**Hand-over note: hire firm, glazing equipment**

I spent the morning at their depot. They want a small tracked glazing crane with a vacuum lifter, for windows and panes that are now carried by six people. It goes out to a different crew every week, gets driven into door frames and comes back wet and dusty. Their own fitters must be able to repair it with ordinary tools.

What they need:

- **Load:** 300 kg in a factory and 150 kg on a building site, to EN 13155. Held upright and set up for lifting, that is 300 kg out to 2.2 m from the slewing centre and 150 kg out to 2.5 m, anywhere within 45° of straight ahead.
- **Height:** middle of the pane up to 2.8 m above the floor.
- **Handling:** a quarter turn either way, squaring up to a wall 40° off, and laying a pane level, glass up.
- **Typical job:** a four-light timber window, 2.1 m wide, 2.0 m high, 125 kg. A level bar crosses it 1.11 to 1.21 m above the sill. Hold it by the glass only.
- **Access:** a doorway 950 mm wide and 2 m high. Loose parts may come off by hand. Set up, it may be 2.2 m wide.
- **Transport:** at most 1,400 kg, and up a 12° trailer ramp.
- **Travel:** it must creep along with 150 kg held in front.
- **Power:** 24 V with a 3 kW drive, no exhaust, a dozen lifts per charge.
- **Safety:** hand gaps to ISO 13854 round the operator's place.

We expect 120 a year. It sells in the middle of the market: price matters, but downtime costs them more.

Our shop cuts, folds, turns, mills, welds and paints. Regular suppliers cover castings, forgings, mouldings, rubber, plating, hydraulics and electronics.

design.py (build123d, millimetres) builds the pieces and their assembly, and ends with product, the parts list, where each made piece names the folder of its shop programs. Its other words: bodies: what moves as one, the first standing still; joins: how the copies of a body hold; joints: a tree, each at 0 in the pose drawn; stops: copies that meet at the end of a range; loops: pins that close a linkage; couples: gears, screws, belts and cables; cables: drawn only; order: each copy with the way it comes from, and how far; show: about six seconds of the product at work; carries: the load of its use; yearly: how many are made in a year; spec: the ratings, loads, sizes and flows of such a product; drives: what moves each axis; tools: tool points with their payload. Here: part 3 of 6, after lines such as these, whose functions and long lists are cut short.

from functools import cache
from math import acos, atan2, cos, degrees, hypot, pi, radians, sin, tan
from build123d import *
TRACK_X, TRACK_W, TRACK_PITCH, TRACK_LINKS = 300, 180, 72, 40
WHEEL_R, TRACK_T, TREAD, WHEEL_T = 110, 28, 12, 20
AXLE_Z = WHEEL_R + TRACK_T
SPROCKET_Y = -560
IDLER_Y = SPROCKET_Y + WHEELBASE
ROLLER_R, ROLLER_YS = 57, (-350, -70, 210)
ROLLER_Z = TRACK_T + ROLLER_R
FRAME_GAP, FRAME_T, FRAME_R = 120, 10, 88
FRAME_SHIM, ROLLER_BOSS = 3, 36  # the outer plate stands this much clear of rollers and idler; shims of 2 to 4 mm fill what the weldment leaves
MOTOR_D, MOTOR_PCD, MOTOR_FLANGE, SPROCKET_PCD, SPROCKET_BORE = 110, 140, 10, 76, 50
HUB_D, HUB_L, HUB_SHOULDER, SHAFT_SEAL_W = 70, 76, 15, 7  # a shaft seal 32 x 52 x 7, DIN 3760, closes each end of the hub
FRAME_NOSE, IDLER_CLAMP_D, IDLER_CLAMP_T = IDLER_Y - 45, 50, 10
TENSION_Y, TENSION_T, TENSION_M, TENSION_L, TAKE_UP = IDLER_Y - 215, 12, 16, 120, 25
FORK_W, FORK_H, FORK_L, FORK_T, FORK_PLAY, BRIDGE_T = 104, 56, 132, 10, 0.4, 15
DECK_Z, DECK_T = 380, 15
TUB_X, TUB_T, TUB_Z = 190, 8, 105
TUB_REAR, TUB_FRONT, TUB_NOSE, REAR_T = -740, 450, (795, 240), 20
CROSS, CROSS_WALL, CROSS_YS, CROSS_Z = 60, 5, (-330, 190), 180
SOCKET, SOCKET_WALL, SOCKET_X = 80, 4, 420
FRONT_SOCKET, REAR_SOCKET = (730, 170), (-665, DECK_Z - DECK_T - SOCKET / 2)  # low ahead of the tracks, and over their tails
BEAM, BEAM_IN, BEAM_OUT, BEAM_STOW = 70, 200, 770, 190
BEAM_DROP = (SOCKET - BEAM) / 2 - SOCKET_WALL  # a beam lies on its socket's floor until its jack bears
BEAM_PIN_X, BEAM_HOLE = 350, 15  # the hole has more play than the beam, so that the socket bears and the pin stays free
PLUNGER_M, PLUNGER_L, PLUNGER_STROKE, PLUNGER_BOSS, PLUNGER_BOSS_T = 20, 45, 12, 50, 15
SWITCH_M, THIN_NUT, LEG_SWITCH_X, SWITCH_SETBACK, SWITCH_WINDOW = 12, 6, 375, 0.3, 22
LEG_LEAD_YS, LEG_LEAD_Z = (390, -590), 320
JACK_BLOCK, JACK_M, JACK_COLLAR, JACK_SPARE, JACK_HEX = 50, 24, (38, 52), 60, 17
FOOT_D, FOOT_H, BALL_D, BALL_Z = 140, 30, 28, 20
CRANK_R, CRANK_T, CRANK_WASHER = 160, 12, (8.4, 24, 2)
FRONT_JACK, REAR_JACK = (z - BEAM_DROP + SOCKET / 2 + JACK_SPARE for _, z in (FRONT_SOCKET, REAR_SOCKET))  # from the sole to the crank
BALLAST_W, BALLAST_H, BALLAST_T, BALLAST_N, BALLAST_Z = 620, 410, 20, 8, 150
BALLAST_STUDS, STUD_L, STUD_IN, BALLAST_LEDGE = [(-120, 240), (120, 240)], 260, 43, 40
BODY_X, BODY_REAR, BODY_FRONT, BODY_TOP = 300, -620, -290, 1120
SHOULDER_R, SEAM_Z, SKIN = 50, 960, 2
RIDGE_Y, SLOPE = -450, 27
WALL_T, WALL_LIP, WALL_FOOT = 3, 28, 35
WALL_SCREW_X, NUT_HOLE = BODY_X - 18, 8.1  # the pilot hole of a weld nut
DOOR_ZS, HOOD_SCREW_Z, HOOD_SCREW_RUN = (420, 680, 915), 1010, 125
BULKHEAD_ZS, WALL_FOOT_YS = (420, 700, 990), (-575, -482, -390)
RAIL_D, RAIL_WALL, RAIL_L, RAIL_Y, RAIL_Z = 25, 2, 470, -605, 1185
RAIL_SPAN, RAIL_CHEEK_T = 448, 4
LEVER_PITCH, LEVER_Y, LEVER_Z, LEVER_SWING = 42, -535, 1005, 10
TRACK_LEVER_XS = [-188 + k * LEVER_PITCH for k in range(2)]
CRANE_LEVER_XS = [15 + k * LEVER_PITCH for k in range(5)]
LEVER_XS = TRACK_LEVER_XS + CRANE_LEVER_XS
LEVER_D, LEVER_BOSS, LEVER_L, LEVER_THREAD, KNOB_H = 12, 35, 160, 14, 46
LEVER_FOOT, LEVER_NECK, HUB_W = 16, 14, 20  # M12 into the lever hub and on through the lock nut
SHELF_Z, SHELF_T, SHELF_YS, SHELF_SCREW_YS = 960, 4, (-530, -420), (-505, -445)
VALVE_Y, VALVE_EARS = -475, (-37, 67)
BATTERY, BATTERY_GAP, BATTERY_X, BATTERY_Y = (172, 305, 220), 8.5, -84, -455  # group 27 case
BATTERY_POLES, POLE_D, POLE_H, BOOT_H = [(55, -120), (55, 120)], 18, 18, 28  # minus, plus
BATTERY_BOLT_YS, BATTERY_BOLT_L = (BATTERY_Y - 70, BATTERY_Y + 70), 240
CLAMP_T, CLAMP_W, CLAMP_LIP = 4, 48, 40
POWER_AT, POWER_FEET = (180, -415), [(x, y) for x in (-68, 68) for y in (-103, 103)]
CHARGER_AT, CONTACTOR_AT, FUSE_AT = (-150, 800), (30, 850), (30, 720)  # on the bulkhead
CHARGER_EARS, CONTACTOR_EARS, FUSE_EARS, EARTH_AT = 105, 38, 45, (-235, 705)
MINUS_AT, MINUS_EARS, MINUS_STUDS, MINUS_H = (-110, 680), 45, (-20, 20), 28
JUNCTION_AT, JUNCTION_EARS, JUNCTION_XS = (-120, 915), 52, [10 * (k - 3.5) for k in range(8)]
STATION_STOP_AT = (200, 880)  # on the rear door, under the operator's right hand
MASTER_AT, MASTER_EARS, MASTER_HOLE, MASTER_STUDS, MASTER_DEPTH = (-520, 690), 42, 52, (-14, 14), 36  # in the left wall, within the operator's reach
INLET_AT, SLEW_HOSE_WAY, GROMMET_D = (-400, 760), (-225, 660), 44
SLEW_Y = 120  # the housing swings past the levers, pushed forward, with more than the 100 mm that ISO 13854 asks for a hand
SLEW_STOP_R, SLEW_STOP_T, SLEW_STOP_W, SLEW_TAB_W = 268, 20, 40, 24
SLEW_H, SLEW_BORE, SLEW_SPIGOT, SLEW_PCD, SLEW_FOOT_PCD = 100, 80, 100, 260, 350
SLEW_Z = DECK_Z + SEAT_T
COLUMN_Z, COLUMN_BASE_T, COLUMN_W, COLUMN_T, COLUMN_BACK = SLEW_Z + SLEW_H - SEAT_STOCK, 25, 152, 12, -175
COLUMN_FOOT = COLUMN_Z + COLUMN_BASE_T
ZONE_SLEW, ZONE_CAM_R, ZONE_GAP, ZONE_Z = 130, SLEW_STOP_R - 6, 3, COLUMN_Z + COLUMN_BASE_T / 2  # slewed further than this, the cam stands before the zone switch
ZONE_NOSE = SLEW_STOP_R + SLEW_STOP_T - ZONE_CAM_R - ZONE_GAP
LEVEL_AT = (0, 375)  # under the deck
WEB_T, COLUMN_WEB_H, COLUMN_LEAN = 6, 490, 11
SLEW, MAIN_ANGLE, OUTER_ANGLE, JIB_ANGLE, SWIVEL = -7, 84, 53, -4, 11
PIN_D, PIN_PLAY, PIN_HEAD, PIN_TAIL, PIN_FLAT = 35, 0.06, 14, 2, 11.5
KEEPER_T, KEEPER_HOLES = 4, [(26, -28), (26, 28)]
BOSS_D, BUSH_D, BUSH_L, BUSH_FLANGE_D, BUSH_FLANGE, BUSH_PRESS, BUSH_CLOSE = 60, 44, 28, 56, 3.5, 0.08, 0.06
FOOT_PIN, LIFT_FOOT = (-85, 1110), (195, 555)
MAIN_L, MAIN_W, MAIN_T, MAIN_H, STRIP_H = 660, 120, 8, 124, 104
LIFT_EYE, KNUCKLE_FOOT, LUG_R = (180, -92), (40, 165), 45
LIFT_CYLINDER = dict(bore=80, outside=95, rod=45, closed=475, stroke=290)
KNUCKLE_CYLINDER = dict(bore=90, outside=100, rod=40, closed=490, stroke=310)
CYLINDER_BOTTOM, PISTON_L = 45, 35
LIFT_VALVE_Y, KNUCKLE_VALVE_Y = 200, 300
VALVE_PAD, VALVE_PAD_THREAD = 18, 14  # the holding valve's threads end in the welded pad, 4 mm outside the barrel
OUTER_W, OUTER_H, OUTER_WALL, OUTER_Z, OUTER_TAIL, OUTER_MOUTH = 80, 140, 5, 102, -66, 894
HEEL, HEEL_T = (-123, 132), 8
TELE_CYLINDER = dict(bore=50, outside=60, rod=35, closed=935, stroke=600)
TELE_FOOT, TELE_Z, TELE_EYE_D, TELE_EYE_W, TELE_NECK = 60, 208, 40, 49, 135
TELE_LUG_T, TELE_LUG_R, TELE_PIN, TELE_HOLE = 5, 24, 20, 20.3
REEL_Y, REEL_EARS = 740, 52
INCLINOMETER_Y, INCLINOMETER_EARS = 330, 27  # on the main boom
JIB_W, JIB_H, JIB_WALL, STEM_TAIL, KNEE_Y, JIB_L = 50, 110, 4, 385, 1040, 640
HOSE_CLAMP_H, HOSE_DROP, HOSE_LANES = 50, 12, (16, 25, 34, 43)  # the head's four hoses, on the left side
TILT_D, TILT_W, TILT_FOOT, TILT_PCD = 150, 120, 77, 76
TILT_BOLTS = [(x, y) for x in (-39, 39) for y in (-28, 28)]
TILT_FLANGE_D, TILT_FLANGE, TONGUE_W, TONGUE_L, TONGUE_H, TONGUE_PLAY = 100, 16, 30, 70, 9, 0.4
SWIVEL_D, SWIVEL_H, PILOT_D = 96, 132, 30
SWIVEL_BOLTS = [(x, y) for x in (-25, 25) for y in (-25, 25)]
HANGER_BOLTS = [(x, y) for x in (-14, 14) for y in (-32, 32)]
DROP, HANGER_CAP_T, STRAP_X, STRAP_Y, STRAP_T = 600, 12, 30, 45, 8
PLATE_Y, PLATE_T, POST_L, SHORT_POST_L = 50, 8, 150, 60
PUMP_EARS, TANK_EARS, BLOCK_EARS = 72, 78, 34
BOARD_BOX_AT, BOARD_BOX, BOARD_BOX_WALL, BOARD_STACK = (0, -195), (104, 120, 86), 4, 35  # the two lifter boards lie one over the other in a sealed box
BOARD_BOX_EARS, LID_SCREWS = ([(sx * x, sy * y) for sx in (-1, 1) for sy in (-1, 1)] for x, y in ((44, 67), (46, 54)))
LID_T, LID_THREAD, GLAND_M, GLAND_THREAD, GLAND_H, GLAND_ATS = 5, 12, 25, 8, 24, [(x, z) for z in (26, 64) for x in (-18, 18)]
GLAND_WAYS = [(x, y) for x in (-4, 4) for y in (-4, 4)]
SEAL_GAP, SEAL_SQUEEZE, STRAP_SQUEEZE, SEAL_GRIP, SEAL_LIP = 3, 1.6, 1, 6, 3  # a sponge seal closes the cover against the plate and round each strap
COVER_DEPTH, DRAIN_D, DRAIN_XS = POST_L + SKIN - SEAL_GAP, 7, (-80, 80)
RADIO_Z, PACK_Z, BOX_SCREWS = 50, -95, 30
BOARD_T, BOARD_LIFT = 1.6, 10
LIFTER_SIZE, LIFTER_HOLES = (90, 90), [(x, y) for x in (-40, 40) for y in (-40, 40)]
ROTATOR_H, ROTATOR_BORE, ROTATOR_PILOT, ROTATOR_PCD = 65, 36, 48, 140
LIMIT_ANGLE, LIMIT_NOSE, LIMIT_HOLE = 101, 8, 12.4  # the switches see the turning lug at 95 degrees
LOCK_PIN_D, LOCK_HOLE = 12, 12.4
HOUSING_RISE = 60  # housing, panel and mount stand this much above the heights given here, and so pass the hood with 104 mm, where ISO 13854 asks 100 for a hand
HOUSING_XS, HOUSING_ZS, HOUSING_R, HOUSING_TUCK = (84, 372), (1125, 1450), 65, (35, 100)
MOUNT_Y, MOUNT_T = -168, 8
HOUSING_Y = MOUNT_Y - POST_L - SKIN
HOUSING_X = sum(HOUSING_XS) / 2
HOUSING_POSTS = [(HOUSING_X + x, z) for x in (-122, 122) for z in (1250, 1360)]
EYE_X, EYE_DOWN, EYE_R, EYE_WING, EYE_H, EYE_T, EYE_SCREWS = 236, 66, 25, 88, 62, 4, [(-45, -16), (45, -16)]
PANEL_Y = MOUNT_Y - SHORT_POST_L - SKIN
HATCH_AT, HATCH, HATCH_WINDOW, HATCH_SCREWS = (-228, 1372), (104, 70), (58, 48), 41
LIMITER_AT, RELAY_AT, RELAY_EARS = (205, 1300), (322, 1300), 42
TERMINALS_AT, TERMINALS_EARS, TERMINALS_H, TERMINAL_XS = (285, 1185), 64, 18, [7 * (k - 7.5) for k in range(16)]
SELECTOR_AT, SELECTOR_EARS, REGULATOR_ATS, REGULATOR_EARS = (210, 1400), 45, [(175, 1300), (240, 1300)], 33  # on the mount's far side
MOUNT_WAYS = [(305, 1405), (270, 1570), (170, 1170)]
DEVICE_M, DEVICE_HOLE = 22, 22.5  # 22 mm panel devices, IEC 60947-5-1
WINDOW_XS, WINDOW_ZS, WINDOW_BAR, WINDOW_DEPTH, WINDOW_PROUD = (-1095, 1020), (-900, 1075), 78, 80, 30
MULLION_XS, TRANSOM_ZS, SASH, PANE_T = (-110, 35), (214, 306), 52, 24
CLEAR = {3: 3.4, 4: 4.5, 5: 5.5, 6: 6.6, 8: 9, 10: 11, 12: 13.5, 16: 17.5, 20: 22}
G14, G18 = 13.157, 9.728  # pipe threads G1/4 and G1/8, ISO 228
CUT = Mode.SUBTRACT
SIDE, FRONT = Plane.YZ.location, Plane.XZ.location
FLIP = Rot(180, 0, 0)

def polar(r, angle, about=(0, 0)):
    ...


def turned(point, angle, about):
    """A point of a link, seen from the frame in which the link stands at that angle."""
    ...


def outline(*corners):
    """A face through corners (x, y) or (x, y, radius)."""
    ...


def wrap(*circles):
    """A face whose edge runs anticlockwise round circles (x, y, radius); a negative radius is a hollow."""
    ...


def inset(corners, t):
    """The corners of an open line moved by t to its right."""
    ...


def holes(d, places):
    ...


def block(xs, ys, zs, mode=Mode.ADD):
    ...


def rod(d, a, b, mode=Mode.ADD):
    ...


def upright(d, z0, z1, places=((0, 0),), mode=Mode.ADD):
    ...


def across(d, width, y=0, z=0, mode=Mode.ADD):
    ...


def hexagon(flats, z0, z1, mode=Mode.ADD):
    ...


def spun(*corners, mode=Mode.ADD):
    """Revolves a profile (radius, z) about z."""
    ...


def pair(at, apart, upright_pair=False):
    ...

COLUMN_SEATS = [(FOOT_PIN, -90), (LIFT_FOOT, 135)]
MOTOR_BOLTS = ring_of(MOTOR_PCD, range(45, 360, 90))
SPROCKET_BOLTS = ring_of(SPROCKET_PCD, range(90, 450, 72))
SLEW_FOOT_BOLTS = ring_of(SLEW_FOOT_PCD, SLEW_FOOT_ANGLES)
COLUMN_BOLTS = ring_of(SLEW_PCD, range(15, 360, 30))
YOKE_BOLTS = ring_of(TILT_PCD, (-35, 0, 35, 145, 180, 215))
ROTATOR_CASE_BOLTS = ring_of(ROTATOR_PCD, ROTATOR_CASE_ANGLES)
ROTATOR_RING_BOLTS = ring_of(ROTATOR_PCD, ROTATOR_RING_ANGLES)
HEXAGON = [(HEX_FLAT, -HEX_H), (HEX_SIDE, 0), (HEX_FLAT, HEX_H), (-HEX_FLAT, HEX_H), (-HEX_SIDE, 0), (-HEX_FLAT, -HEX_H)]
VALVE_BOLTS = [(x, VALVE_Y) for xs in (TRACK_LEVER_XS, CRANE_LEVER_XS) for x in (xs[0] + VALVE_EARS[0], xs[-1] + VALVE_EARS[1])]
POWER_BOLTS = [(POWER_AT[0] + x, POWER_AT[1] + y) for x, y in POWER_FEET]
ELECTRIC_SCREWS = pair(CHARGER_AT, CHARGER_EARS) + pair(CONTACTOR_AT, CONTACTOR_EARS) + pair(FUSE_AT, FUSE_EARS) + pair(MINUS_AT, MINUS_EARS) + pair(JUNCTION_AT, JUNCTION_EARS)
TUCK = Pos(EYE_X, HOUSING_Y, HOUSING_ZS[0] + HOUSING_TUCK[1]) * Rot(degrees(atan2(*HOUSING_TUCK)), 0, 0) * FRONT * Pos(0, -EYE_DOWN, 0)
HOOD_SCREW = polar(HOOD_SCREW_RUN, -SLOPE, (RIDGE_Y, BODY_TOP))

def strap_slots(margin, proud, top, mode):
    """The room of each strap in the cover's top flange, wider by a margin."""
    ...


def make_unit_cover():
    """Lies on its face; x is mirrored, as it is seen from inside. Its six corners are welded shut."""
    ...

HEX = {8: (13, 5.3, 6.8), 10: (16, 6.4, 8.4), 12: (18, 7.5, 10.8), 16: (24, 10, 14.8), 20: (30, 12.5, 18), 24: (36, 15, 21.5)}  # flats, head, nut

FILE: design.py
def make_wheel_motor_hub():
    with BuildPart() as part:
        upright(40, -FRAME_GAP / 2 - 39.9, -30)
        upright(100, -30, -WHEEL_T / 2)
        upright(SPROCKET_BORE, -30, 0)
        upright(10, -30, 0, SPROCKET_BOLTS, CUT)
    return part.part


def make_roller():
    with BuildPart() as part:
        spun((12.55, -55), (ROLLER_R, -55, 3), (ROLLER_R, -33, 3), (33, -33), (33, 33), (ROLLER_R, 33, 3), (ROLLER_R, 55, 3), (12.55, 55))
    return part.part


def make_roller_shaft():
    half = FRAME_GAP / 2
    with BuildPart() as part:
        upright(25, -half, half)
        for s in (-1, 1):
            upright(ROLLER_BOSS, s * 55.1, s * half)
            upright(12, s * (half - 26), s * half, mode=CUT)
    return part.part


def make_plunger():
    """Stands on its boss at z = 0; its switch is closed while the pin is home."""
    with BuildPart() as part:
        upright(PLUNGER_M, 1 - PLUNGER_BOSS_T, PLUNGER_L)
        hexagon(24, 0, 8)
        block((-7, 7), (-20, 0), (14, PLUNGER_L - 5))
        upright(LOCK_PIN_D + 0.1, -PLUNGER_BOSS_T, PLUNGER_STROKE, mode=CUT)
        Hole(3.05)
    return part.part


def make_beam_pin():
    with BuildPart() as part:
        upright(LOCK_PIN_D, -PLUNGER_BOSS_T - PLUNGER_STROKE - SOCKET_WALL + 1, 0)
        chamfer(part.edges().sort_by(Axis.Z)[0], 1.5)
        upright(6, 0, PLUNGER_L)
        upright(14, PLUNGER_L, PLUNGER_L + 10)
        with Locations(Pos(0, 0, PLUNGER_L + 22) * Rot(90, 0, 0)):
            Torus(17, 2)  # pull ring
    return part.part


def make_leg_switch():
    """z = 0 is the socket's top. The ball stands halfway into the beam's play."""
    with BuildPart() as part:
        upright(SWITCH_M, SWITCH_SETBACK - SOCKET_WALL, 24)
        upright(8, 24, 32)
        with Locations((0, 0, 3 - SOCKET_WALL - BEAM_DROP)):
            Sphere(3)
    return part.part


def make_jack_foot():
    with BuildPart() as part:
        spun((0, 0), (FOOT_D / 2 - 1, 0), (FOOT_D / 2, 1), (FOOT_D / 2, 10), (25, 18), (25, FOOT_H, 3), (0, FOOT_H))
        with Locations((0, 0, BALL_Z)):
            Sphere(BALL_D / 2 + 0.03, mode=CUT)
    return part.part


def make_jack_spindle(height):
    """z = 0 is the sole of its foot."""
    top = height + CRANK_T - 0.5
    with BuildPart() as part:
        with Locations((0, 0, BALL_Z)):
            Sphere(BALL_D / 2)
        upright(16, BALL_Z, JACK_COLLAR[0])
        hexagon(30, *JACK_COLLAR)
        upright(JACK_M, JACK_COLLAR[1], height)
        hexagon(JACK_HEX, height, top)
        upright(8, top - 18, top, mode=CUT)
    return part.part


def make_crank_grip():
    with BuildPart() as part:
        spun((0, 1 - CRANK_T), (4, 1 - CRANK_T), (4, 0), (7, 0), (7, 5), (10, 5), (11.5, 70, 5), (0, 70))
    return part.part


def make_battery():
    with BuildPart() as part:
        with BuildSketch():
            RectangleRounded(*BATTERY[:2], 8)
        extrude(amount=BATTERY[2])
        fillet(part.edges().group_by(Axis.Z)[-1], 5)
        upright(POLE_D, BATTERY[2], BATTERY[2] + POLE_H, BATTERY_POLES)
    return part.part


def make_pole_clamp():
    """Drawn in its boot."""
    with BuildPart() as part:
        extrude(wrap((0, 0, 17), (0, 26, 11)), BOOT_H)
        fillet(part.edges().group_by(Axis.Z)[-1], 5)
        upright(POLE_D, 0, POLE_H, mode=CUT)
    return part.part


def make_power_unit():
    """Tank, valve block with relief and dump valves, hand pump, return filter, and the pump motor on top."""
    with BuildPart() as part:
        block((-78, 78), (-115, 115), (0, 5))
        with BuildSketch():
            RectangleRounded(156, 180, 20)
        extrude(amount=305)
        block((-65, 65), (-60, 60), (305, 365))
        upright(125, 365, 545)
        upright(100, 545, 560)
        upright(12, 545, 560, pair((0, 0), 55))
        rod(36, (-30, -60, 335), (-30, -115, 335))
        upright(34, 305, 330, [(55, 73)])
        upright(26, 305, 395, [(-62, -74)])  # hand pump
        rod(56, (25, -60, 336), (25, -135, 336))
        upright(CLEAR[8], 0, 5, POWER_FEET, CUT)
    return part.part


def eared(size, ears, screw, ear_t=4):
    """A box on a foot with two screw holes along x."""
    block((-size[0] / 2, size[0] / 2), (-size[1] / 2, size[1] / 2), (0, size[2]))
    block((-ears - 7, ears + 7), (-10, 10), (0, ear_t))
    upright(CLEAR[screw], 0, ear_t, pair((0, 0), ears), CUT)


def make_charger():
    with BuildPart() as part:
        eared((190, 120, 60), CHARGER_EARS, 6)
        with Locations((0, 0, 60)), GridLocations(0, 12, 1, 9):
            Box(170, 6, 16, mode=CUT)
    return part.part


def make_contactor():
    with BuildPart() as part:
        eared((56, 70, 55), CONTACTOR_EARS, 6)
        upright(8, 55, 72, pair((0, 15), 15))
    return part.part


def make_fuse_block():
    with BuildPart() as part:
        eared((72, 44, 28), FUSE_EARS, 6)
        upright(8, 28, 42, pair((0, 0), 25))
    return part.part


def make_master_switch():
    with BuildPart() as part:
        eared((60, 60, 20), MASTER_EARS, 6)
        upright(46, 20, 26)
        block((-7, 7), (-26, 26), (26, 44))
        across(8, 14, 14, 35, CUT)  # for a padlock
        upright(MASTER_HOLE - 2, -18, 0)
        upright(10, -MASTER_DEPTH, -18, [(x, 0) for x in MASTER_STUDS])
    return part.part


def make_minus_bar():
    with BuildPart() as part:
        eared((2 * MINUS_EARS - 14, 24, 14), MINUS_EARS, 6)
        upright(8, 14, MINUS_H, [(x, 0) for x in MINUS_STUDS])
    return part.part


def make_stop_relay():
    with BuildPart() as part:
        eared((66, 36, 60), RELAY_EARS, 5)
    return part.part


def terminals(ears, screw, xs):
    with BuildPart() as part:
        eared((2 * ears - 14, 30, TERMINALS_H), ears, screw)
        upright(5, TERMINALS_H - 3, TERMINALS_H, [(x, y) for x in xs for y in (-8, 8)], CUT)
    return part.part


def make_terminal_strip():
    return terminals(TERMINALS_EARS, 5, TERMINAL_XS)


def make_terminal_block():
    return terminals(JUNCTION_EARS, 6, JUNCTION_XS)


def lever_valve(count):
    """Monoblock valve; the origin lies on the first lever's pivot."""
    last, base, middle = (count - 1) * LEVER_PITCH, SHELF_Z - LEVER_Z, VALVE_Y - LEVER_Y
    lean, half = tan(radians(LEVER_SWING)), HUB_W / 2 / cos(radians(LEVER_SWING))
    with BuildPart() as part:
        block((VALVE_EARS[0] + 12, last + VALVE_EARS[1] - 12), (middle - 35, middle + 35), (base, base + 60))
        block((VALVE_EARS[0] - 10, last + VALVE_EARS[1] + 10), (middle - 15, middle + 15), (base, base + 12))
        upright(CLEAR[8], base, base + 12, [(VALVE_EARS[0], middle), (last + VALVE_EARS[1], middle)], CUT)
        rod(24, (last + 38, middle - 35, -10), (last + 38, middle - 75, -10))  # relief valve
        for x in range(0, last + 1, LEVER_PITCH):
            block((x - 16, x + 16), (-25, middle - 35), (-30, 28))
            rod(28, (x, middle + 35, -18), (x, middle + 70, -18))  # centring spring
            upright(19, base + 60, base + 68, pair((x, middle), 17, True))  # ports G3/8
            rod(30.2, (x - HUB_W / 2 - 0.1, 0, 0), (x + HUB_W / 2 + 0.1, 0, 0), CUT)
            rod(10.1, (x - 14, 0, 0), (x + 14, 0, 0), CUT)
            extrude(Plane.YZ.offset(x) * outline((-half, 0), (half, 0), (half + 30 * lean, 30), (-half - 30 * lean, 30)), HUB_W / 2 + 0.1, both=True, mode=CUT)
    return part.part


def make_track_valve():
    return lever_valve(len(TRACK_LEVER_XS))


def make_crane_valve():
    caps = VALVE_Y - LEVER_Y + 35
    with BuildPart() as part:
        add(lever_valve(len(CRANE_LEVER_XS)))
        block((-14, CRANE_LEVER_XS[-1] - CRANE_LEVER_XS[0] + 14), (caps, caps + 25), (-42, -28))  # spool sensors
    return part.part


def make_lever_hub():
    with BuildPart() as part:
        across(30, HUB_W)
        across(10, 27)
        block((-HUB_W / 2, HUB_W / 2), (-HUB_W / 2, HUB_W / 2), (0, LEVER_BOSS))
        upright(LEVER_D, LEVER_BOSS - LEVER_FOOT - 2, LEVER_BOSS, mode=CUT)
    return part.part


@cache
def make_knob(d):
    with BuildPart() as part:
        spun((4, 0), (7, 0), (d / 2, 0.55 * KNOB_H, 30), (d / 2, KNOB_H, 0.4 * d), (0, KNOB_H), (0, LEVER_THREAD + 2), (4, LEVER_THREAD + 2))
    return part.part


def make_slew_drive():
    with BuildPart() as part:
        upright(SLEW_FOOT_PCD + 36, 0, 15)
        upright(300, 0, 74.8)
        rod(80, (-130, 165, 45), (130, 165, 45))  # worm
        block((-215, -130), (125, 205), (5, 85))  # orbital motor
        rod(70, (-215, 165, 45), (-265, 165, 45))
        upright(CLEAR[12], 0, 15, SLEW_FOOT_BOLTS, CUT)
        upright(SLEW_BORE, 0, SLEW_H, mode=CUT)
        spun((0, 20), (122.1, 20), (122.1, 50.1), (110.1, 50.1), (110.1, SLEW_H), (0, SLEW_H), mode=CUT)
    return part.part


def make_slew_ring():
    with BuildPart() as part:
        spun((SLEW_BORE / 2, 20.1), (122, 20.1), (122, 50), (110, 50), (110, 75), (145, 75), (145, SLEW_H), (SLEW_SPIGOT / 2, SLEW_H), (SLEW_SPIGOT / 2, SLEW_H + 7), (SLEW_SPIGOT / 2 - 1, SLEW_H + 8), (SLEW_BORE / 2, SLEW_H + 8))
        upright(12, SLEW_H - 23, SLEW_H, COLUMN_BOLTS, CUT)
    return part.part


# ---------------------------------------------------------------- cylinders: y runs from the foot eye to the rod eye
def barrel(size, eye_w, pin, pad_y=None):
    eye_d, end = (BOSS_D, size["closed"] - 52) if pin == PIN_D else (TELE_EYE_D, size["closed"] - TELE_NECK)
    with BuildPart() as part:
        across(eye_d, eye_w)
        block((-12, 12), (0, 38), (-eye_d / 2 + 4, eye_d / 2 - 4))
        rod(size["outside"], (0, 30 if pin == PIN_D else 36, 0), (0, end, 0))
        if pad_y:
            block((-22, 22), (pad_y - 32, pad_y + 32), (0, size["outside"] / 2 + VALVE_PAD))
            upright(6, size["outside"] / 2 + VALVE_PAD - VALVE_PAD_THREAD, size["outside"], pair((0, pad_y), 22, True), CUT)
        rod(size["bore"], (0, CYLINDER_BOTTOM, 0), (0, CYLINDER_BOTTOM + PISTON_L + size["stroke"], 0), CUT)
        rod(size["rod"] + 0.1, (0, CYLINDER_BOTTOM, 0), (0, end, 0), CUT)
        across(pin, eye_w, mode=CUT)
    return part.part


def piston_rod(size, eye_w, pin):
    """The origin lies on the rod eye."""
    back = CYLINDER_BOTTOM - size["closed"]
    with BuildPart() as part:
        across(BOSS_D if pin == PIN_D else TELE_EYE_D, eye_w)
        rod(size["rod"], (0, back, 0), (0, 0, 0))
        rod(size["bore"] - 0.1, (0, back, 0), (0, back + PISTON_L, 0))
        across(pin, eye_w, mode=CUT)
    return part.part


def make_lift_barrel():
    return barrel(LIFT_CYLINDER, COLUMN_W - 2 * COLUMN_T - 1, PIN_D, LIFT_VALVE_Y)


def make_lift_rod():
    return piston_rod(LIFT_CYLINDER, MAIN_W - 2 * MAIN_T - 1, PIN_D)


def make_knuckle_barrel():
    return barrel(KNUCKLE_CYLINDER, MAIN_W - 2 * MAIN_T - 1, PIN_D, KNUCKLE_VALVE_Y)


def make_knuckle_rod():
    return piston_rod(KNUCKLE_CYLINDER, OUTER_W - 1, PIN_D)


def make_telescope_barrel():
    return barrel(TELE_CYLINDER, TELE_EYE_W, TELE_PIN + 0.1)


def make_telescope_rod():
    return piston_rod(TELE_CYLINDER, TELE_EYE_W, TELE_PIN + 0.1)


def make_holding_valve():
    with BuildPart() as part:
        extrude(outline((-42, -8, 4), (-12, -36, 6), (30, -36, 6), (50, 45, 4), (-42, 12, 4)), 34)
        upright(CLEAR[6], 0, 34, pair((0, 0), 22, True), CUT)
        rod(G14, (-42, 2, 17), (-28, 2, 17), CUT)
    return part.part


def make_transducer():
    with BuildPart() as part:
        upright(G14, -12, 0)
        hexagon(19, 0, 8)
        upright(18, 8, 24)
        upright(12, 24, 32)
    return part.part


def make_length_reel():
    with BuildPart() as part:
        upright(84, 0, 30)
        fillet(part.edges().sort_by(Axis.Z)[-1], 5)
        eared((30, 30, 10), REEL_EARS, 6)
    return part.part


def make_inclinometer():
    with BuildPart() as part:
        eared((40, 30, 18), INCLINOMETER_EARS, 5)
    return part.part


def make_limit_switch():
    """z = 0 is the inner face of the unit plate."""
    with BuildPart() as part:
        upright(SWITCH_M, -PLATE_T - LIMIT_NOSE, 20)
        upright(8, 20, 28)
    return part.part


def make_zone_switch():
    """z = 0 is the back of the slew stop."""
    with BuildPart() as part:
        upright(SWITCH_M, -ZONE_NOSE, 20)
        upright(8, 20, 28)
    return part.part


def make_hook():
    """Clevis hook; it hangs along -y from its pin."""
    with BuildPart() as part:
        across(26, 28)
        block((-14, 14), (-34, 0), (-13, 13))
        block((-5.5, 5.5), (-21, 14), (-14, 14), CUT)
        across(10.3, 28, mode=CUT)
        throat = wrap((0, -34, 8), (-14, -76, 19), (2, -86, 24), (24, -66, 4), (4, -74, -14))
        extrude(Plane((0, 0, 0), x_dir=(0, 0, 1), z_dir=(-1, 0, 0)) * throat, 7, both=True)
    return part.part


def make_selector_valve():
    with BuildPart() as part:
        eared((70, 56, 50), SELECTOR_EARS, 6)
        upright(40, 50, 95)
    return part.part


def make_flow_regulator():
    with BuildPart() as part:
        eared((50, 40, 40), REGULATOR_EARS, 6)
        upright(24, 40, 62)
    return part.part


# ---------------------------------------------------------------- rotary drives of the head
def make_tilt_actuator():
    with BuildPart() as part:
        across(TILT_D, TILT_W - 4)
        chamfer(part.edges().filter_by(GeomType.CIRCLE), 3)
        block((-54, 54), (-TILT_FOOT, -30), (-42, 42))
        rod(PILOT_D, (0, -TILT_FOOT - 5, 0), (0, -TILT_FOOT, 0))
        block((-30, 30), (-55, -15), (40, TILT_D / 2 + 7))  # double holding valve
        across(40.1, TILT_W, mode=CUT)
        for s in (-1, 1):
            rod(TILT_FLANGE_D + 0.2, (s * (TILT_W / 2 - TILT_FLANGE - 0.1), 0, 0), (s * TILT_W, 0, 0), CUT)
        for x, z in TILT_BOLTS:
            rod(10, (x, -TILT_FOOT, z), (x, 18 - TILT_FOOT, z), CUT)
    return part.part


def make_tilt_shaft():
    tongue = outline(*[(y * TONGUE_W / 2, z * TONGUE_L / 2, 3) for y, z in ((-1, -1), (1, -1), (1, 1), (-1, 1))])
    with BuildPart() as part:
        across(40, TILT_W)
        for s in (-1, 1):
            rod(TILT_FLANGE_D, (s * (TILT_W / 2 - TILT_FLANGE), 0, 0), (s * TILT_W / 2, 0, 0))
            extrude(Plane.YZ.offset(s * TILT_W / 2) * tongue, s * TONGUE_H)
        for y, z in YOKE_BOLTS:
            across(10, TILT_W, y, z, CUT)
    return part.part

def make_swivel():
    """Hangs from z = 0."""
    end = 18.2 - SWIVEL_H
    with BuildPart() as part:
        spun((0, 5), (PILOT_D / 2, 5), (PILOT_D / 2, 0), (SWIVEL_D / 2, 0, 3), (SWIVEL_D / 2, end, 8), (25.05, end), (25.05, -70.1), (32.1, -70.1), (32.1, -39.9), (0, -39.9))
        block((-SWIVEL_D / 2 - 10, 0), (-20, 20), (-70, -25))  # ports
        upright(64.2, -70.1, -39.9, mode=CUT)
        upright(10, -18, 0, SWIVEL_BOLTS, CUT)
    return part.part


def make_swivel_shaft():
    with BuildPart() as part:
        spun((0, -40), (32, -40), (32, -70), (25, -70), (25, 18 - SWIVEL_H), (SWIVEL_D / 2 - 2, 18 - SWIVEL_H), (SWIVEL_D / 2 - 2, -SWIVEL_H), (PILOT_D / 2, -SWIVEL_H), (PILOT_D / 2, -SWIVEL_H - 5), (0, -SWIVEL_H - 5))
        upright(10, -SWIVEL_H, 16 - SWIVEL_H, HANGER_BOLTS, CUT)
    return part.part


def make_rotator():
    """Worm slew drive with its 24 V gear motor; z points to the glass."""
    with BuildPart() as part:
        upright(ROTATOR_PCD + 40, 0, 47.8)
        upright(ROTATOR_PILOT, -5, 0)
        rod(52, (-60, -100, 28), (60, -100, 28))
        rod(60, (-60, -100, 32), (-190, -100, 32))
        upright(ROTATOR_BORE, -5, ROTATOR_H, mode=CUT)
        spun((0, 15), (60.1, 15), (60.1, 35.1), (50.1, 35.1), (50.1, 48), (0, 48), mode=CUT)
        upright(8, 0, 15, ROTATOR_CASE_BOLTS, CUT)
    return part.part


def make_rotator_ring():
    bore = ROTATOR_BORE / 2
    with BuildPart() as part:
        spun((bore, 15.1), (60, 15.1), (60, 35), (50, 35), (50, 48), (84, 48), (84, ROTATOR_H), (ROTATOR_PILOT / 2, ROTATOR_H), (ROTATOR_PILOT / 2, ROTATOR_H + 5), (bore, ROTATOR_H + 5))
        upright(8, ROTATOR_H - 15, ROTATOR_H, ROTATOR_RING_BOLTS, CUT)
    return part.part


# ---------------------------------------------------------------- vacuum equipment: x runs up the plate
def make_vacuum_pump():
    with BuildPart() as part:
        eared((110, 24, 14), PUMP_EARS, 5)
        rod(52, (-8, 0, 34), (60, 0, 34))
        block((-60, -8), (-27, 27), (4, 64))
        upright(58, 64, 84, [(-34, 0)])
        upright(6, 84, 87, [polar(22, a, (-34, 0)) for a in range(45, 360, 90)])
    return part.part


def make_reservoir():
    with BuildPart() as part:
        rod(66, (-68, 0, 39), (68, 0, 39))
        fillet(part.edges().filter_by(GeomType.CIRCLE), 18)
        eared((100, 20, 10), TANK_EARS, 5)
    return part.part


def make_vacuum_valve():
    with BuildPart() as part:
        eared((54, 56, 30), BLOCK_EARS, 5)
        block((-24, 24), (-27, -3), (30, 66))  # release solenoid
        upright(G18, 20, 30, pair((0, 13), 14), CUT)
    return part.part


def make_vacuum_switch():
    with BuildPart() as part:
        upright(G18, -8, 0)
        hexagon(14, 0, 6)
        upright(24, 6, 34)
        block((-8, 8), (-12, 12), (34, 50))
    return part.part


def make_vacuum_filter():
    with BuildPart() as part:
        upright(G18, -8, 0)
        hexagon(19, 0, 20)
        upright(22, 20, 46)
        fillet(part.edges().sort_by(Axis.Z)[-1], 6)
    return part.part


def make_board_box():
    w, h, depth = BOARD_BOX
    with BuildPart() as part:
        with BuildSketch():
            RectangleRounded(w, h + 28, 6)
            holes(CLEAR[5], BOARD_BOX_EARS)
        extrude(amount=BOARD_BOX_WALL)
        with BuildSketch():
            RectangleRounded(w, h, 6)
            RectangleRounded(w - 2 * BOARD_BOX_WALL, h - 2 * BOARD_BOX_WALL, 2, mode=CUT)
        extrude(amount=depth)
        upright(11, 0, depth, LID_SCREWS)
        upright(4, depth - LID_THREAD, depth, LID_SCREWS, CUT)
        upright(8, 0, BOARD_LIFT, LIFTER_HOLES)
        upright(3, 2, BOARD_LIFT, LIFTER_HOLES, CUT)
        for x, z in GLAND_ATS:
            rod(GLAND_M, (x, h / 2 - BOARD_BOX_WALL, z), (x, h / 2, z), CUT)
    return part.part


def make_box_lid():
    """Its gasket, foamed into a groove of its rim, is drawn as one with it."""
    with BuildPart() as part:
        with BuildSketch():
            RectangleRounded(*BOARD_BOX[:2], 6)
            holes(CLEAR[4], LID_SCREWS)
        extrude(amount=LID_T)
    return part.part


def make_cable_gland():
    with BuildPart() as part:
        hexagon(27, 0, 6)
        spun((0, -GLAND_THREAD), (GLAND_M / 2, -GLAND_THREAD), (GLAND_M / 2, GLAND_H, 4), (0, GLAND_H))
        upright(5, -GLAND_THREAD, GLAND_H, GLAND_WAYS, CUT)
    return part.part


def make_cover_seal():
    """Stuck onto the cover's rim and round its two slots; it is drawn free, so that it stands into plate and straps by its squeeze."""
    rim, top = COVER_DEPTH - SEAL_GRIP, COVER_DEPTH + SEAL_GAP + SEAL_SQUEEZE
    with BuildPart() as part:
        with BuildSketch(Plane.XY.offset(rim)):
            for margin, mode in ((SEAL_LIP, Mode.ADD), (-SKIN - SEAL_LIP, CUT)):
                add(outline(*inset([HEXAGON[-1], *HEXAGON, HEXAGON[0]], margin)[1:-1]), mode=mode)
        extrude(amount=top - rim)
        strap_slots(SEAL_GAP + SEAL_GRIP, SEAL_LIP, top, Mode.ADD)
        strap_slots(-STRAP_SQUEEZE, 2 * SEAL_LIP, top, CUT)
        add(make_unit_cover(), mode=CUT)
    return part.part


def make_cup_elbow():
    with BuildPart() as part:
        upright(G14, -9, 0)
        hexagon(17, 0, 6)
        upright(14, 6, 23)
        rod(13, (0, 0, 15), (22, 0, 15))
    return part.part


# ---------------------------------------------------------------- panel devices: z = 0 is the panel's face
def neck(depth):
    upright(DEVICE_M, -14, 0)
    upright(DEVICE_M - 3, -depth, -14)


def make_lamp():
    with BuildPart() as part:
        spun((0, 0), (14, 0), (14, 4), (11, 4), (11, 12, 6), (0, 12))
        neck(36)
    return part.part


def make_stop_button():
    with BuildPart() as part:
        spun((0, 0), (15, 0), (15, 10), (9, 10), (9, 18), (20, 18), (20, 30, 8), (0, 30))
        neck(44)
    return part.part


def make_selector_switch():
    with BuildPart() as part:
        upright(28, 0, 10)
        block((-4, 4), (-13, 13), (10, 24))
        neck(44)
    return part.part


@cache
def make_gauge(d):
    with BuildPart() as part:
        spun((0, 0), (d / 2, 0), (d / 2, 24, 4), (d / 2 - 5, 24), (d / 2 - 5, 22), (0, 22))
        neck(28)
    return part.part


def make_battery_meter():
    with BuildPart() as part:
        block((-14, 14), (-45, 45), (0, 10))
        neck(26)
    return part.part


def make_socket():
    with BuildPart() as part:
        upright(32, 0, 5)
        upright(26, 5, 24)
        neck(26)
    return part.part


def make_radio_receiver():
    with BuildPart() as part:
        with BuildSketch():
            RectangleRounded(104, 100, 14)
        extrude(amount=45)
        fillet(part.edges().group_by(Axis.Z)[-1], 5)
        upright(28, 45, 60, [(0, 20)])
        upright(5, 0, 10, pair((0, 0), BOX_SCREWS, True), CUT)
    return part.part


def make_backup_battery():
    with BuildPart() as part:
        with BuildSketch():
            RectangleRounded(88, 180, 8)
        extrude(amount=55)
        fillet(part.edges().group_by(Axis.Z)[-1], 5)
        upright(5, 0, 10, pair((0, 0), BOX_SCREWS, True), CUT)
    return part.part


# ---------------------------------------------------------------- the load
PANE_XS = [(WINDOW_XS[0] + WINDOW_BAR, MULLION_XS[0]), (MULLION_XS[1], WINDOW_XS[1] - WINDOW_BAR)]
UPPER_ZS, LOWER_ZS = (TRANSOM_ZS[1], WINDOW_ZS[1] - WINDOW_BAR), (WINDOW_ZS[0] + WINDOW_BAR, TRANSOM_ZS[0])
PANE_W = PANE_XS[0][1] - PANE_XS[0][0]


def make_window_frame():
    depth = (-WINDOW_PROUD, WINDOW_DEPTH - WINDOW_PROUD)
    with BuildPart() as part:
        block(WINDOW_XS, depth, WINDOW_ZS)
        for x0, x1 in PANE_XS:
            block((x0, x1), depth, UPPER_ZS, CUT)
            block((x0, x1), (depth[0], depth[0] + 14), LOWER_ZS, CUT)
            block((x0 + SASH, x1 - SASH), depth, (LOWER_ZS[0] + SASH, LOWER_ZS[1] - SASH), CUT)
    return part.part


def make_upper_pane():
    with BuildPart() as part:
        block((0, PANE_W), (0, PANE_T), UPPER_ZS)
    return part.part


def make_lower_pane():
    with BuildPart() as part:
        block((SASH, PANE_W - SASH), (0, PANE_T), (LOWER_ZS[0] + SASH, LOWER_ZS[1] - SASH))
    return part.part


# ---------------------------------------------------------------- where everything stands
LEFT, BACK = Rot(0, 0, 180) * SIDE, Rot(0, 0, 180) * FRONT
BASE = Pos()
CRANE = Pos(0, SLEW_Y, 0) * Rot(0, 0, SLEW)
KNUCKLE_PIN = polar(MAIN_L, MAIN_ANGLE, FOOT_PIN)
KNEE_AT = turned((KNEE_Y, OUTER_Z), OUTER_ANGLE, KNUCKLE_PIN)
MAIN = CRANE * Pos(0, *FOOT_PIN) * Rot(MAIN_ANGLE, 0, 0)
OUTER = CRANE * Pos(0, *KNUCKLE_PIN) * Rot(OUTER_ANGLE, 0, 0)
BOOM = OUTER * Pos(0, 0, OUTER_Z)
JIB = CRANE * Pos(0, *KNEE_AT) * Rot(JIB_ANGLE, 0, 0)
TILT = CRANE * Pos(0, *polar(JIB_L, JIB_ANGLE, KNEE_AT))
HEAD = TILT * Rot(0, 0, SWIVEL) * Pos(0, 0, -DROP)


class Ram:
    """A cylinder between a foot pin and an eye that swings about a pivot."""

    def __init__(self, size, foot, eye, pivot):
        self.length = hypot(eye[0] - foot[0], eye[1] - foot[1])
        self.frame = CRANE * Pos(0, *foot) * Rot(degrees(atan2(eye[1] - foot[1], eye[0] - foot[0])), 0, 0)
        self.eye = self.frame * Pos(0, self.length, 0)
        self.travel = [size["closed"] - self.length, size["closed"] + size["stroke"] - self.length]
        a, b = hypot(foot[0] - pivot[0], foot[1] - pivot[1]), hypot(eye[0] - pivot[0], eye[1] - pivot[1])
        opening = [degrees(acos((a * a + b * b - (self.length + out) ** 2) / (2 * a * b))) for out in (0, *self.travel)]
        self.swing = [int(10 * (angle - opening[0])) / 10 for angle in opening[1:]]


LIFT = Ram(LIFT_CYLINDER, LIFT_FOOT, turned(LIFT_EYE, MAIN_ANGLE, FOOT_PIN), FOOT_PIN)
KNUCKLE = Ram(KNUCKLE_CYLINDER, turned(KNUCKLE_FOOT, MAIN_ANGLE, FOOT_PIN), turned(HEEL, OUTER_ANGLE, KNUCKLE_PIN), KNUCKLE_PIN)
SIDES = {"left": -1, "right": 1}
PLACES, BODIES, PANEL_NUTS = {}, {"chassis": []}, {}


def place(body, name, *places):
    for at in places:
        PLACES.setdefault(name, []).append(at)
        BODIES.setdefault(body, []).append(f"{name}-{len(PLACES[name])}")


def spread(frame, places, z=0, turn=BASE):
    return [frame * Pos(x, y, z) * turn for x, y in places]


def axle(side, y, z):
    """On a track's middle plane; z points outward."""
    return Pos(side * TRACK_X, y, z) * (SIDE if side > 0 else LEFT)


def cheeks(frame, width, t):
    return frame * Pos(-width / 2, 0, 0) * SIDE, frame * Pos(width / 2 - t, 0, 0) * SIDE


def place_pins(body, name, frame, width, seats):
    for pin, angle in seats:
        at = frame * Pos(-width / 2, *pin) * SIDE * Rot(0, 0, angle)
        place(body, name, at)
        place(body, "Keeper", at * Pos(0, 0, -KEEPER_T))
        place(body, "Keeper screw", *spread(at, KEEPER_HOLES, -KEEPER_T, FLIP))
        place(body, "Grease nipple", at * Pos(0, 0, -PIN_HEAD) * FLIP)


def place_lock_pin(body, name, at, grip):
    place(body, name, at)
    place(body, "Spring clip", at * Pos(0, 0, -grip - 1.8))


def place_devices(body, name, face, places, wall=SKIN):
    place(body, name, *spread(face, places))
    place(body, "Panel nut", *spread(face, places, -wall, FLIP))
    PANEL_NUTS[name] = range(1, len(PLACES["Panel nut"]) + 1)[-len(places):]


def place_inclinometer(body, name, at):
    place(body, name, at)
    place(body, "Inclinometer screw", *spread(at, pair((0, 0), INCLINOMETER_EARS), 4))


def place_hose_clamp(body, frame, half, at):
    seat = frame * Pos(-half, *at) * LEFT
    place(body, "Hose clamp", seat)
    place(body, "Hose clamp screw", seat * Pos(0, 0, HOSE_CLAMP_H))


# Chassis weldment
place("chassis", "Chassis side", *cheeks(BASE, 2 * (TUB_X + TUB_T), TUB_T))
place("chassis", "Deck", Pos(0, 0, DECK_Z - DECK_T))
place("chassis", "Rear plate", Pos(0, TUB_REAR + REAR_T, 0) * FRONT)
place("chassis", "Front plate", Pos(0, TUB_FRONT - 15, 0) * FRONT)
place("chassis", "Cross tube", *[Pos(0, y, CROSS_Z) * Rot(0, 0, 90) for y in CROSS_YS])
place("chassis", "Stabiliser socket", *[Pos(0, *at) * Rot(0, 0, 90) for at in (FRONT_SOCKET, REAR_SOCKET)])
place("chassis", "Slew seat", Pos(0, SLEW_Y, DECK_Z))
place("chassis", "Slew stop", Pos(0, SLEW_Y - SLEW_STOP_R, DECK_Z) * FRONT)

# Running gear. The inner plate sets the track's line; the shims lie at the outer one
FRAME_FACES = [(FLIP, FRAME_GAP / 2 + FRAME_T), (BASE, FRAME_GAP / 2 + FRAME_SHIM + FRAME_T)]
for word, side in SIDES.items():
    drive, idler = axle(side, SPROCKET_Y, AXLE_Z), axle(side, IDLER_Y, AXLE_Z)
    for name, outward in (("Inner track plate", -(FRAME_GAP + FRAME_T) / 2), ("Outer track plate", (FRAME_GAP + FRAME_T) / 2 + FRAME_SHIM)):
        place("chassis", name, Pos(side * (TRACK_X + outward) - FRAME_T / 2, 0, 0) * SIDE)
    tension, fork = Pos(side * TRACK_X, TENSION_Y, AXLE_Z) * BACK, Pos(side * TRACK_X, IDLER_Y, AXLE_Z)
    place("chassis", "Tension plate", tension * Rot(0, 0, 90 + 90 * side))
    place("chassis", "Fork arm", *cheeks(fork, FORK_W, FORK_T))
    place("chassis", "Fork bridge", fork * Pos(0, -FORK_L, 0) * FRONT)
    place("chassis", "Tension rod", fork * Pos(0, -FORK_L, 0) * BACK)
    place("chassis", "Tension nut", *[tension * Pos(0, 0, TENSION_T + k * HEX[TENSION_M][2]) for k in range(2)])
    place("chassis", "Track", Pos(side * TRACK_X, SPROCKET_Y, AXLE_Z))
    place("chassis", "Wheel motor", drive)
    place("chassis", "Motor screw", *spread(drive, MOTOR_BOLTS, MOTOR_FLANGE - FRAME_GAP / 2))
    place(f"{word} sprocket", "Wheel motor hub", drive)
    place(f"{word} sprocket", "Sprocket", drive * Pos(0, 0, -WHEEL_T / 2))
    place(f"{word} sprocket", "Sprocket screw", *spread(drive, SPROCKET_BOLTS, WHEEL_T / 2))
    place(f"{word} idler", "Idler hub", idler)
    place(f"{word} idler", "Idler disc", idler * Pos(0, 0, -WHEEL_T / 2))
    place("chassis", "Idler axle", idler)
    place("chassis", "Idler shim", idler * Pos(0, 0, FRAME_GAP / 2))
    for turn, face in FRAME_FACES:
        end = idler * turn
        place(f"{word} idler", "Bearing outer ring", end * Pos(0, 0, HUB_SHOULDER))
        place("chassis", "Bearing inner ring", end * Pos(0, 0, HUB_SHOULDER))
        place(f"{word} idler", "Shaft seal", end * Pos(0, 0, HUB_L / 2 - SHAFT_SEAL_W))
        place("chassis", "Idler spacer", end * Pos(0, 0, FRAME_GAP / 2) * FLIP)
        place("chassis", "Idler clamp", end * Pos(0, 0, face))
        place("chassis", "Idler screw", end * Pos(0, 0, face + IDLER_CLAMP_T))
    for k, y in enumerate(ROLLER_YS, 1):
        roller = axle(side, y, ROLLER_Z)
        place(f"{word} roller {k}", "Roller", roller)
        place("chassis", "Roller shaft", roller)
        place("chassis", "Roller shim", roller * Pos(0, 0, FRAME_GAP / 2))
        place("chassis", "Roller screw", *[roller * turn * Pos(0, 0, face) for turn, face in FRAME_FACES])

LEGS = [(at, lead_y, side) for at, lead_y in zip((FRONT_SOCKET, REAR_SOCKET), LEG_LEAD_YS) for side in (-1, 1)]
for k, (at, lead_y, side) in enumerate(LEGS, 1):
    socket, (word, height) = Pos(0, *at) * Rot(0, 0, -90 * side), ("Front jack", FRONT_JACK) if at == FRONT_SOCKET else ("Jack", REAR_JACK)
    beam, roof = socket * Pos(0, 0, -BEAM_DROP), socket * Pos(0, LEG_SWITCH_X, SOCKET / 2)
    jack, sole = (socket * Pos(0, BEAM_OUT + JACK_BLOCK / 2, z) for z in (-BEAM_DROP, -at[1]))
    crank = sole * Pos(0, 0, height) * Rot(0, 0, -90 * side)
    plunger = Pos(side * BEAM_PIN_X, *at) * BACK * Pos(0, 0, SOCKET / 2 + PLUNGER_BOSS_T)
    place("chassis", "Socket collar", socket * Pos(0, SOCKET_X, 0) * FRONT)
    place("chassis", "Stabiliser beam", beam)
    place("chassis", "Jack block", jack)
    place("chassis", "Plunger boss", plunger * Pos(0, 0, -PLUNGER_BOSS_T))
    place("chassis", "Plunger", plunger)
    place(f"beam pin {k}", "Beam pin", plunger)
    place("chassis", "Leg switch", roof)
    place("chassis", "Switch nut", roof)
    place("chassis", "Lead grommet", Pos(side * (TUB_X + TUB_T), lead_y, LEG_LEAD_Z) * (SIDE if side > 0 else LEFT))
    place(f"jack {k}", f"{word} spindle", sole * Rot(0, 0, -90 * side))
    place(f"jack foot {k}", f"{word} foot", sole)
    place(f"jack {k}", "Jack crank", crank)
    place(f"jack {k}", "Crank grip", crank * Pos(0, CRANK_R, CRANK_T))
    place(f"jack {k}", "Crank washer", crank * Pos(0, 0, CRANK_T))
    place(f"jack {k}", "Crank screw", crank * Pos(0, 0, CRANK_T + CRANK_WASHER[2]))
BALLAST = Pos(0, TUB_REAR, 0) * FRONT
place("chassis", "Ballast plate", *[BALLAST * Pos(0, 0, k * BALLAST_T) for k in range(BALLAST_N)])
place("chassis", "Ballast stud", *spread(BALLAST, BALLAST_STUDS, STUD_L - STUD_IN))
place("chassis", "Ballast washer", *spread(BALLAST, BALLAST_STUDS, BALLAST_N * BALLAST_T))
place("chassis", "Ballast nut", *spread(BALLAST, BALLAST_STUDS, -REAR_T, FLIP), *spread(BALLAST, BALLAST_STUDS, BALLAST_N * BALLAST_T + 3))

# Rear body
DECK, BULKHEAD, REAR = Pos(0, 0, DECK_Z), Pos(0, BODY_FRONT - WALL_T, 0) * FRONT, Pos(0, BODY_REAR, 0) * FRONT
place("chassis", "Left wall", Pos(-BODY_X, 0, 0) * SIDE)
place("chassis", "Right wall", Pos(BODY_X, 0, 0) * LEFT)
place("chassis", "Wall screw", *spread(DECK, [(s * WALL_SCREW_X, y) for s in (-1, 1) for y in WALL_FOOT_YS], WALL_T))
place("chassis", "Bulkhead", BULKHEAD * Pos(0, 0, -WALL_T))
place("chassis", "Bulkhead screw", *spread(BULKHEAD, [(s * WALL_SCREW_X, z) for s in (-1, 1) for z in BULKHEAD_ZS], -WALL_T, FLIP))
place("chassis", "Grommet", BULKHEAD * Pos(*SLEW_HOSE_WAY))
place("chassis", "Rear door", REAR * Pos(0, 0, -SKIN))
place("chassis", "Door screw", *spread(REAR, [(s * WALL_SCREW_X, z) for s in (-1, 1) for z in DOOR_ZS]))
place("chassis", "Hood", BASE)
place("chassis", "Hood screw", *spread(REAR, pair((0, HOOD_SCREW_Z), WALL_SCREW_X)), *[Pos(s * WALL_SCREW_X, *HOOD_SCREW) * Rot(-SLOPE, 0, 0) for s in (-1, 1)])
place("chassis", "Rail cheek", *cheeks(BASE, RAIL_SPAN, RAIL_CHEEK_T))
place("chassis", "Guard rail", Pos(0, RAIL_Y, RAIL_Z) * Rot(0, 0, 90))
place("chassis", "Rail plug", Pos(-RAIL_L / 2, RAIL_Y, RAIL_Z) * LEFT, Pos(RAIL_L / 2, RAIL_Y, RAIL_Z) * SIDE)
place("chassis", "Valve shelf", Pos(0, 0, SHELF_Z) * FLIP)
place("chassis", "Shelf screw", *[Pos(s * BODY_X, y, SHELF_Z - 26) * (SIDE if s > 0 else LEFT) for s in (-1, 1) for y in SHELF_SCREW_YS])
# The batteries stand back to back: their poles lie outboard, over 100 mm from the clamp
place("chassis", "Battery", *[DECK * Pos(BATTERY_X, BATTERY_Y) * Rot(0, 0, turn) * Pos((BATTERY[0] + BATTERY_GAP) / 2, 0) for turn in (180, 0)])
place("chassis", "Pole clamp", *[at * Pos(x, y, BATTERY[2]) * Rot(0, 0, 180 * (y > 0)) for at in PLACES["Battery"] for x, y in BATTERY_POLES])
place("chassis", "Battery clamp", DECK * Pos(BATTERY_X, BATTERY_Y, BATTERY[2] + CLAMP_T) * FLIP)
place("chassis", "Battery bolt", *[DECK * Pos(BATTERY_X, y, BATTERY[2] + CLAMP_T) for y in BATTERY_BOLT_YS])
place("chassis", "Power unit", DECK * Pos(*POWER_AT))
place("chassis", "Power unit screw", *spread(DECK, POWER_BOLTS, 5))
place("chassis", "Charger", BULKHEAD * Pos(*CHARGER_AT))
place("chassis", "Contactor", BULKHEAD * Pos(*CONTACTOR_AT))
place("chassis", "Fuse block", BULKHEAD * Pos(*FUSE_AT))
place("chassis", "Minus bar", BULKHEAD * Pos(*MINUS_AT))
place("chassis", "Terminal block", BULKHEAD * Pos(*JUNCTION_AT))
place("chassis", "Electrics screw", *spread(BULKHEAD, ELECTRIC_SCREWS, 4))
place("chassis", "Earth screw", BULKHEAD * Pos(*EARTH_AT))
MASTER = Pos(-BODY_X, *MASTER_AT) * LEFT
place("chassis", "Master switch", MASTER)
place("chassis", "Master screw", *spread(MASTER, pair((0, 0), MASTER_EARS), 4))
WELD_NUTS = {}  # the numbers of the nuts that each sheet carries
for screw, stack, sheet in (("Door screw", SKIN + WALL_T, None), ("Hood screw", SKIN + WALL_T, None), ("Bulkhead screw", 2 * WALL_T, None),
                            ("Shelf screw", WALL_T + SHELF_T, "Valve shelf"), ("Electrics screw", 4 + WALL_T, "Bulkhead"), ("Earth screw", WALL_T, "Bulkhead"), ("Master screw", 4 + WALL_T, None)):
    for at in PLACES[screw]:
        place("chassis", "Weld nut", at * Pos(0, 0, -stack) * FLIP)
        WELD_NUTS.setdefault(sheet or ("Left wall" if at.position.X < 0 else "Right wall"), []).append(len(PLACES["Weld nut"]))
place_devices("chassis", "Mains inlet", Pos(-BODY_X, *INLET_AT) * LEFT, [(0, 0)], WALL_T)
place_devices("chassis", "Station stop button", REAR, [STATION_STOP_AT])
place("chassis", "Track valve", Pos(TRACK_LEVER_XS[0], LEVER_Y, LEVER_Z))
place("chassis", "Crane valve", Pos(CRANE_LEVER_XS[0], LEVER_Y, LEVER_Z))
place("chassis", "Valve screw", *spread(BASE, VALVE_BOLTS, SHELF_Z + 12))
place("chassis", "Valve nut", *spread(BASE, VALVE_BOLTS, SHELF_Z - SHELF_T, FLIP))
LEVERS = [f"{word} lever" for word in ("left track", "right track", "slew", "lift", "knuckle", "telescope", "head")]
for body, x in zip(LEVERS, LEVER_XS):
    kind, pivot = "Track" if x in TRACK_LEVER_XS else "Crane", Pos(x, LEVER_Y, LEVER_Z)
    place(body, f"{kind} lever hub", pivot)
    place(body, "Lever nut", pivot * Pos(0, 0, LEVER_BOSS))
    place(body, "Lever", pivot * Pos(0, 0, LEVER_BOSS))
    place(body, f"{kind} knob", pivot * Pos(0, 0, LEVER_BOSS + LEVER_L))

# Slew drive, column and its housing
RAISED = CRANE * Pos(0, 0, HOUSING_RISE)
MOUNT, HOUSING, PANEL = (RAISED * Pos(0, y, 0) * FRONT for y in (MOUNT_Y, HOUSING_Y, PANEL_Y))
SLEW_SEAT, MOUNT_FAR, UP = Pos(0, SLEW_Y, SLEW_Z), MOUNT * Pos(0, 0, -MOUNT_T), Rot(0, 0, 90)
place("chassis", "Slew drive", SLEW_SEAT)
place("chassis", "Slew screw", *spread(SLEW_SEAT, SLEW_FOOT_BOLTS, 15))
place("chassis", "Zone switch", Pos(0, SLEW_Y - SLEW_STOP_R - SLEW_STOP_T, ZONE_Z) * FRONT)
place("chassis", "Switch nut", *PLACES["Zone switch"])
place_inclinometer("chassis", "Level sensor", Pos(*LEVEL_AT, DECK_Z - DECK_T) * FLIP)
place("column", "Slew ring", CRANE * Pos(0, 0, SLEW_Z))
place("column", "Column base", CRANE * Pos(0, 0, COLUMN_Z))
place("column", "Column screw", *spread(CRANE, COLUMN_BOLTS, COLUMN_FOOT))
place("column", "Column cheek", *cheeks(CRANE, COLUMN_W, COLUMN_T))
place("column", "Column web", CRANE * Pos(0, COLUMN_BACK + 16, COLUMN_FOOT) * FRONT, CRANE * Pos(0, 60, COLUMN_FOOT) * Rot(COLUMN_LEAN, 0, 0) * BACK)
place_pins("column", "Column pin", CRANE, COLUMN_W, COLUMN_SEATS)
place("column", "Housing mount", MOUNT_FAR)
place("column", "Mount grommet", *spread(MOUNT, MOUNT_WAYS))
place("column", "Housing shell", RAISED)
for name, at in zip(("Housing side", "Hatch side"), cheeks(RAISED * Pos(HOUSING_X, 0, 0), HOUSING_XS[1] - HOUSING_XS[0], SKIN)):
    place("column", name, at)
HATCH_SEAT = PLACES["Hatch side"][0] * Pos(*HATCH_AT, SKIN)
place("column", "Hatch", HATCH_SEAT)
place("column", "Hatch screw", *spread(HATCH_SEAT, pair((0, 0), HATCH_SCREWS), SKIN))
place("column", "Weld nut", *spread(HATCH_SEAT, pair((0, 0), HATCH_SCREWS), -SKIN, FLIP))
WELD_NUTS["Hatch side"] = [len(PLACES["Weld nut"]) - 1, len(PLACES["Weld nut"])]
place("column", "Eye plate", RAISED * TUCK)
place("column", "Eye screw", *spread(RAISED * TUCK, EYE_SCREWS, -SKIN, FLIP))
place("column", "Long post", *spread(MOUNT, HOUSING_POSTS))
place("column", "Housing screw", *spread(HOUSING, HOUSING_POSTS))
place("column", "Instrument panel", RAISED * Pos(0, PANEL_Y, 0) * BACK)
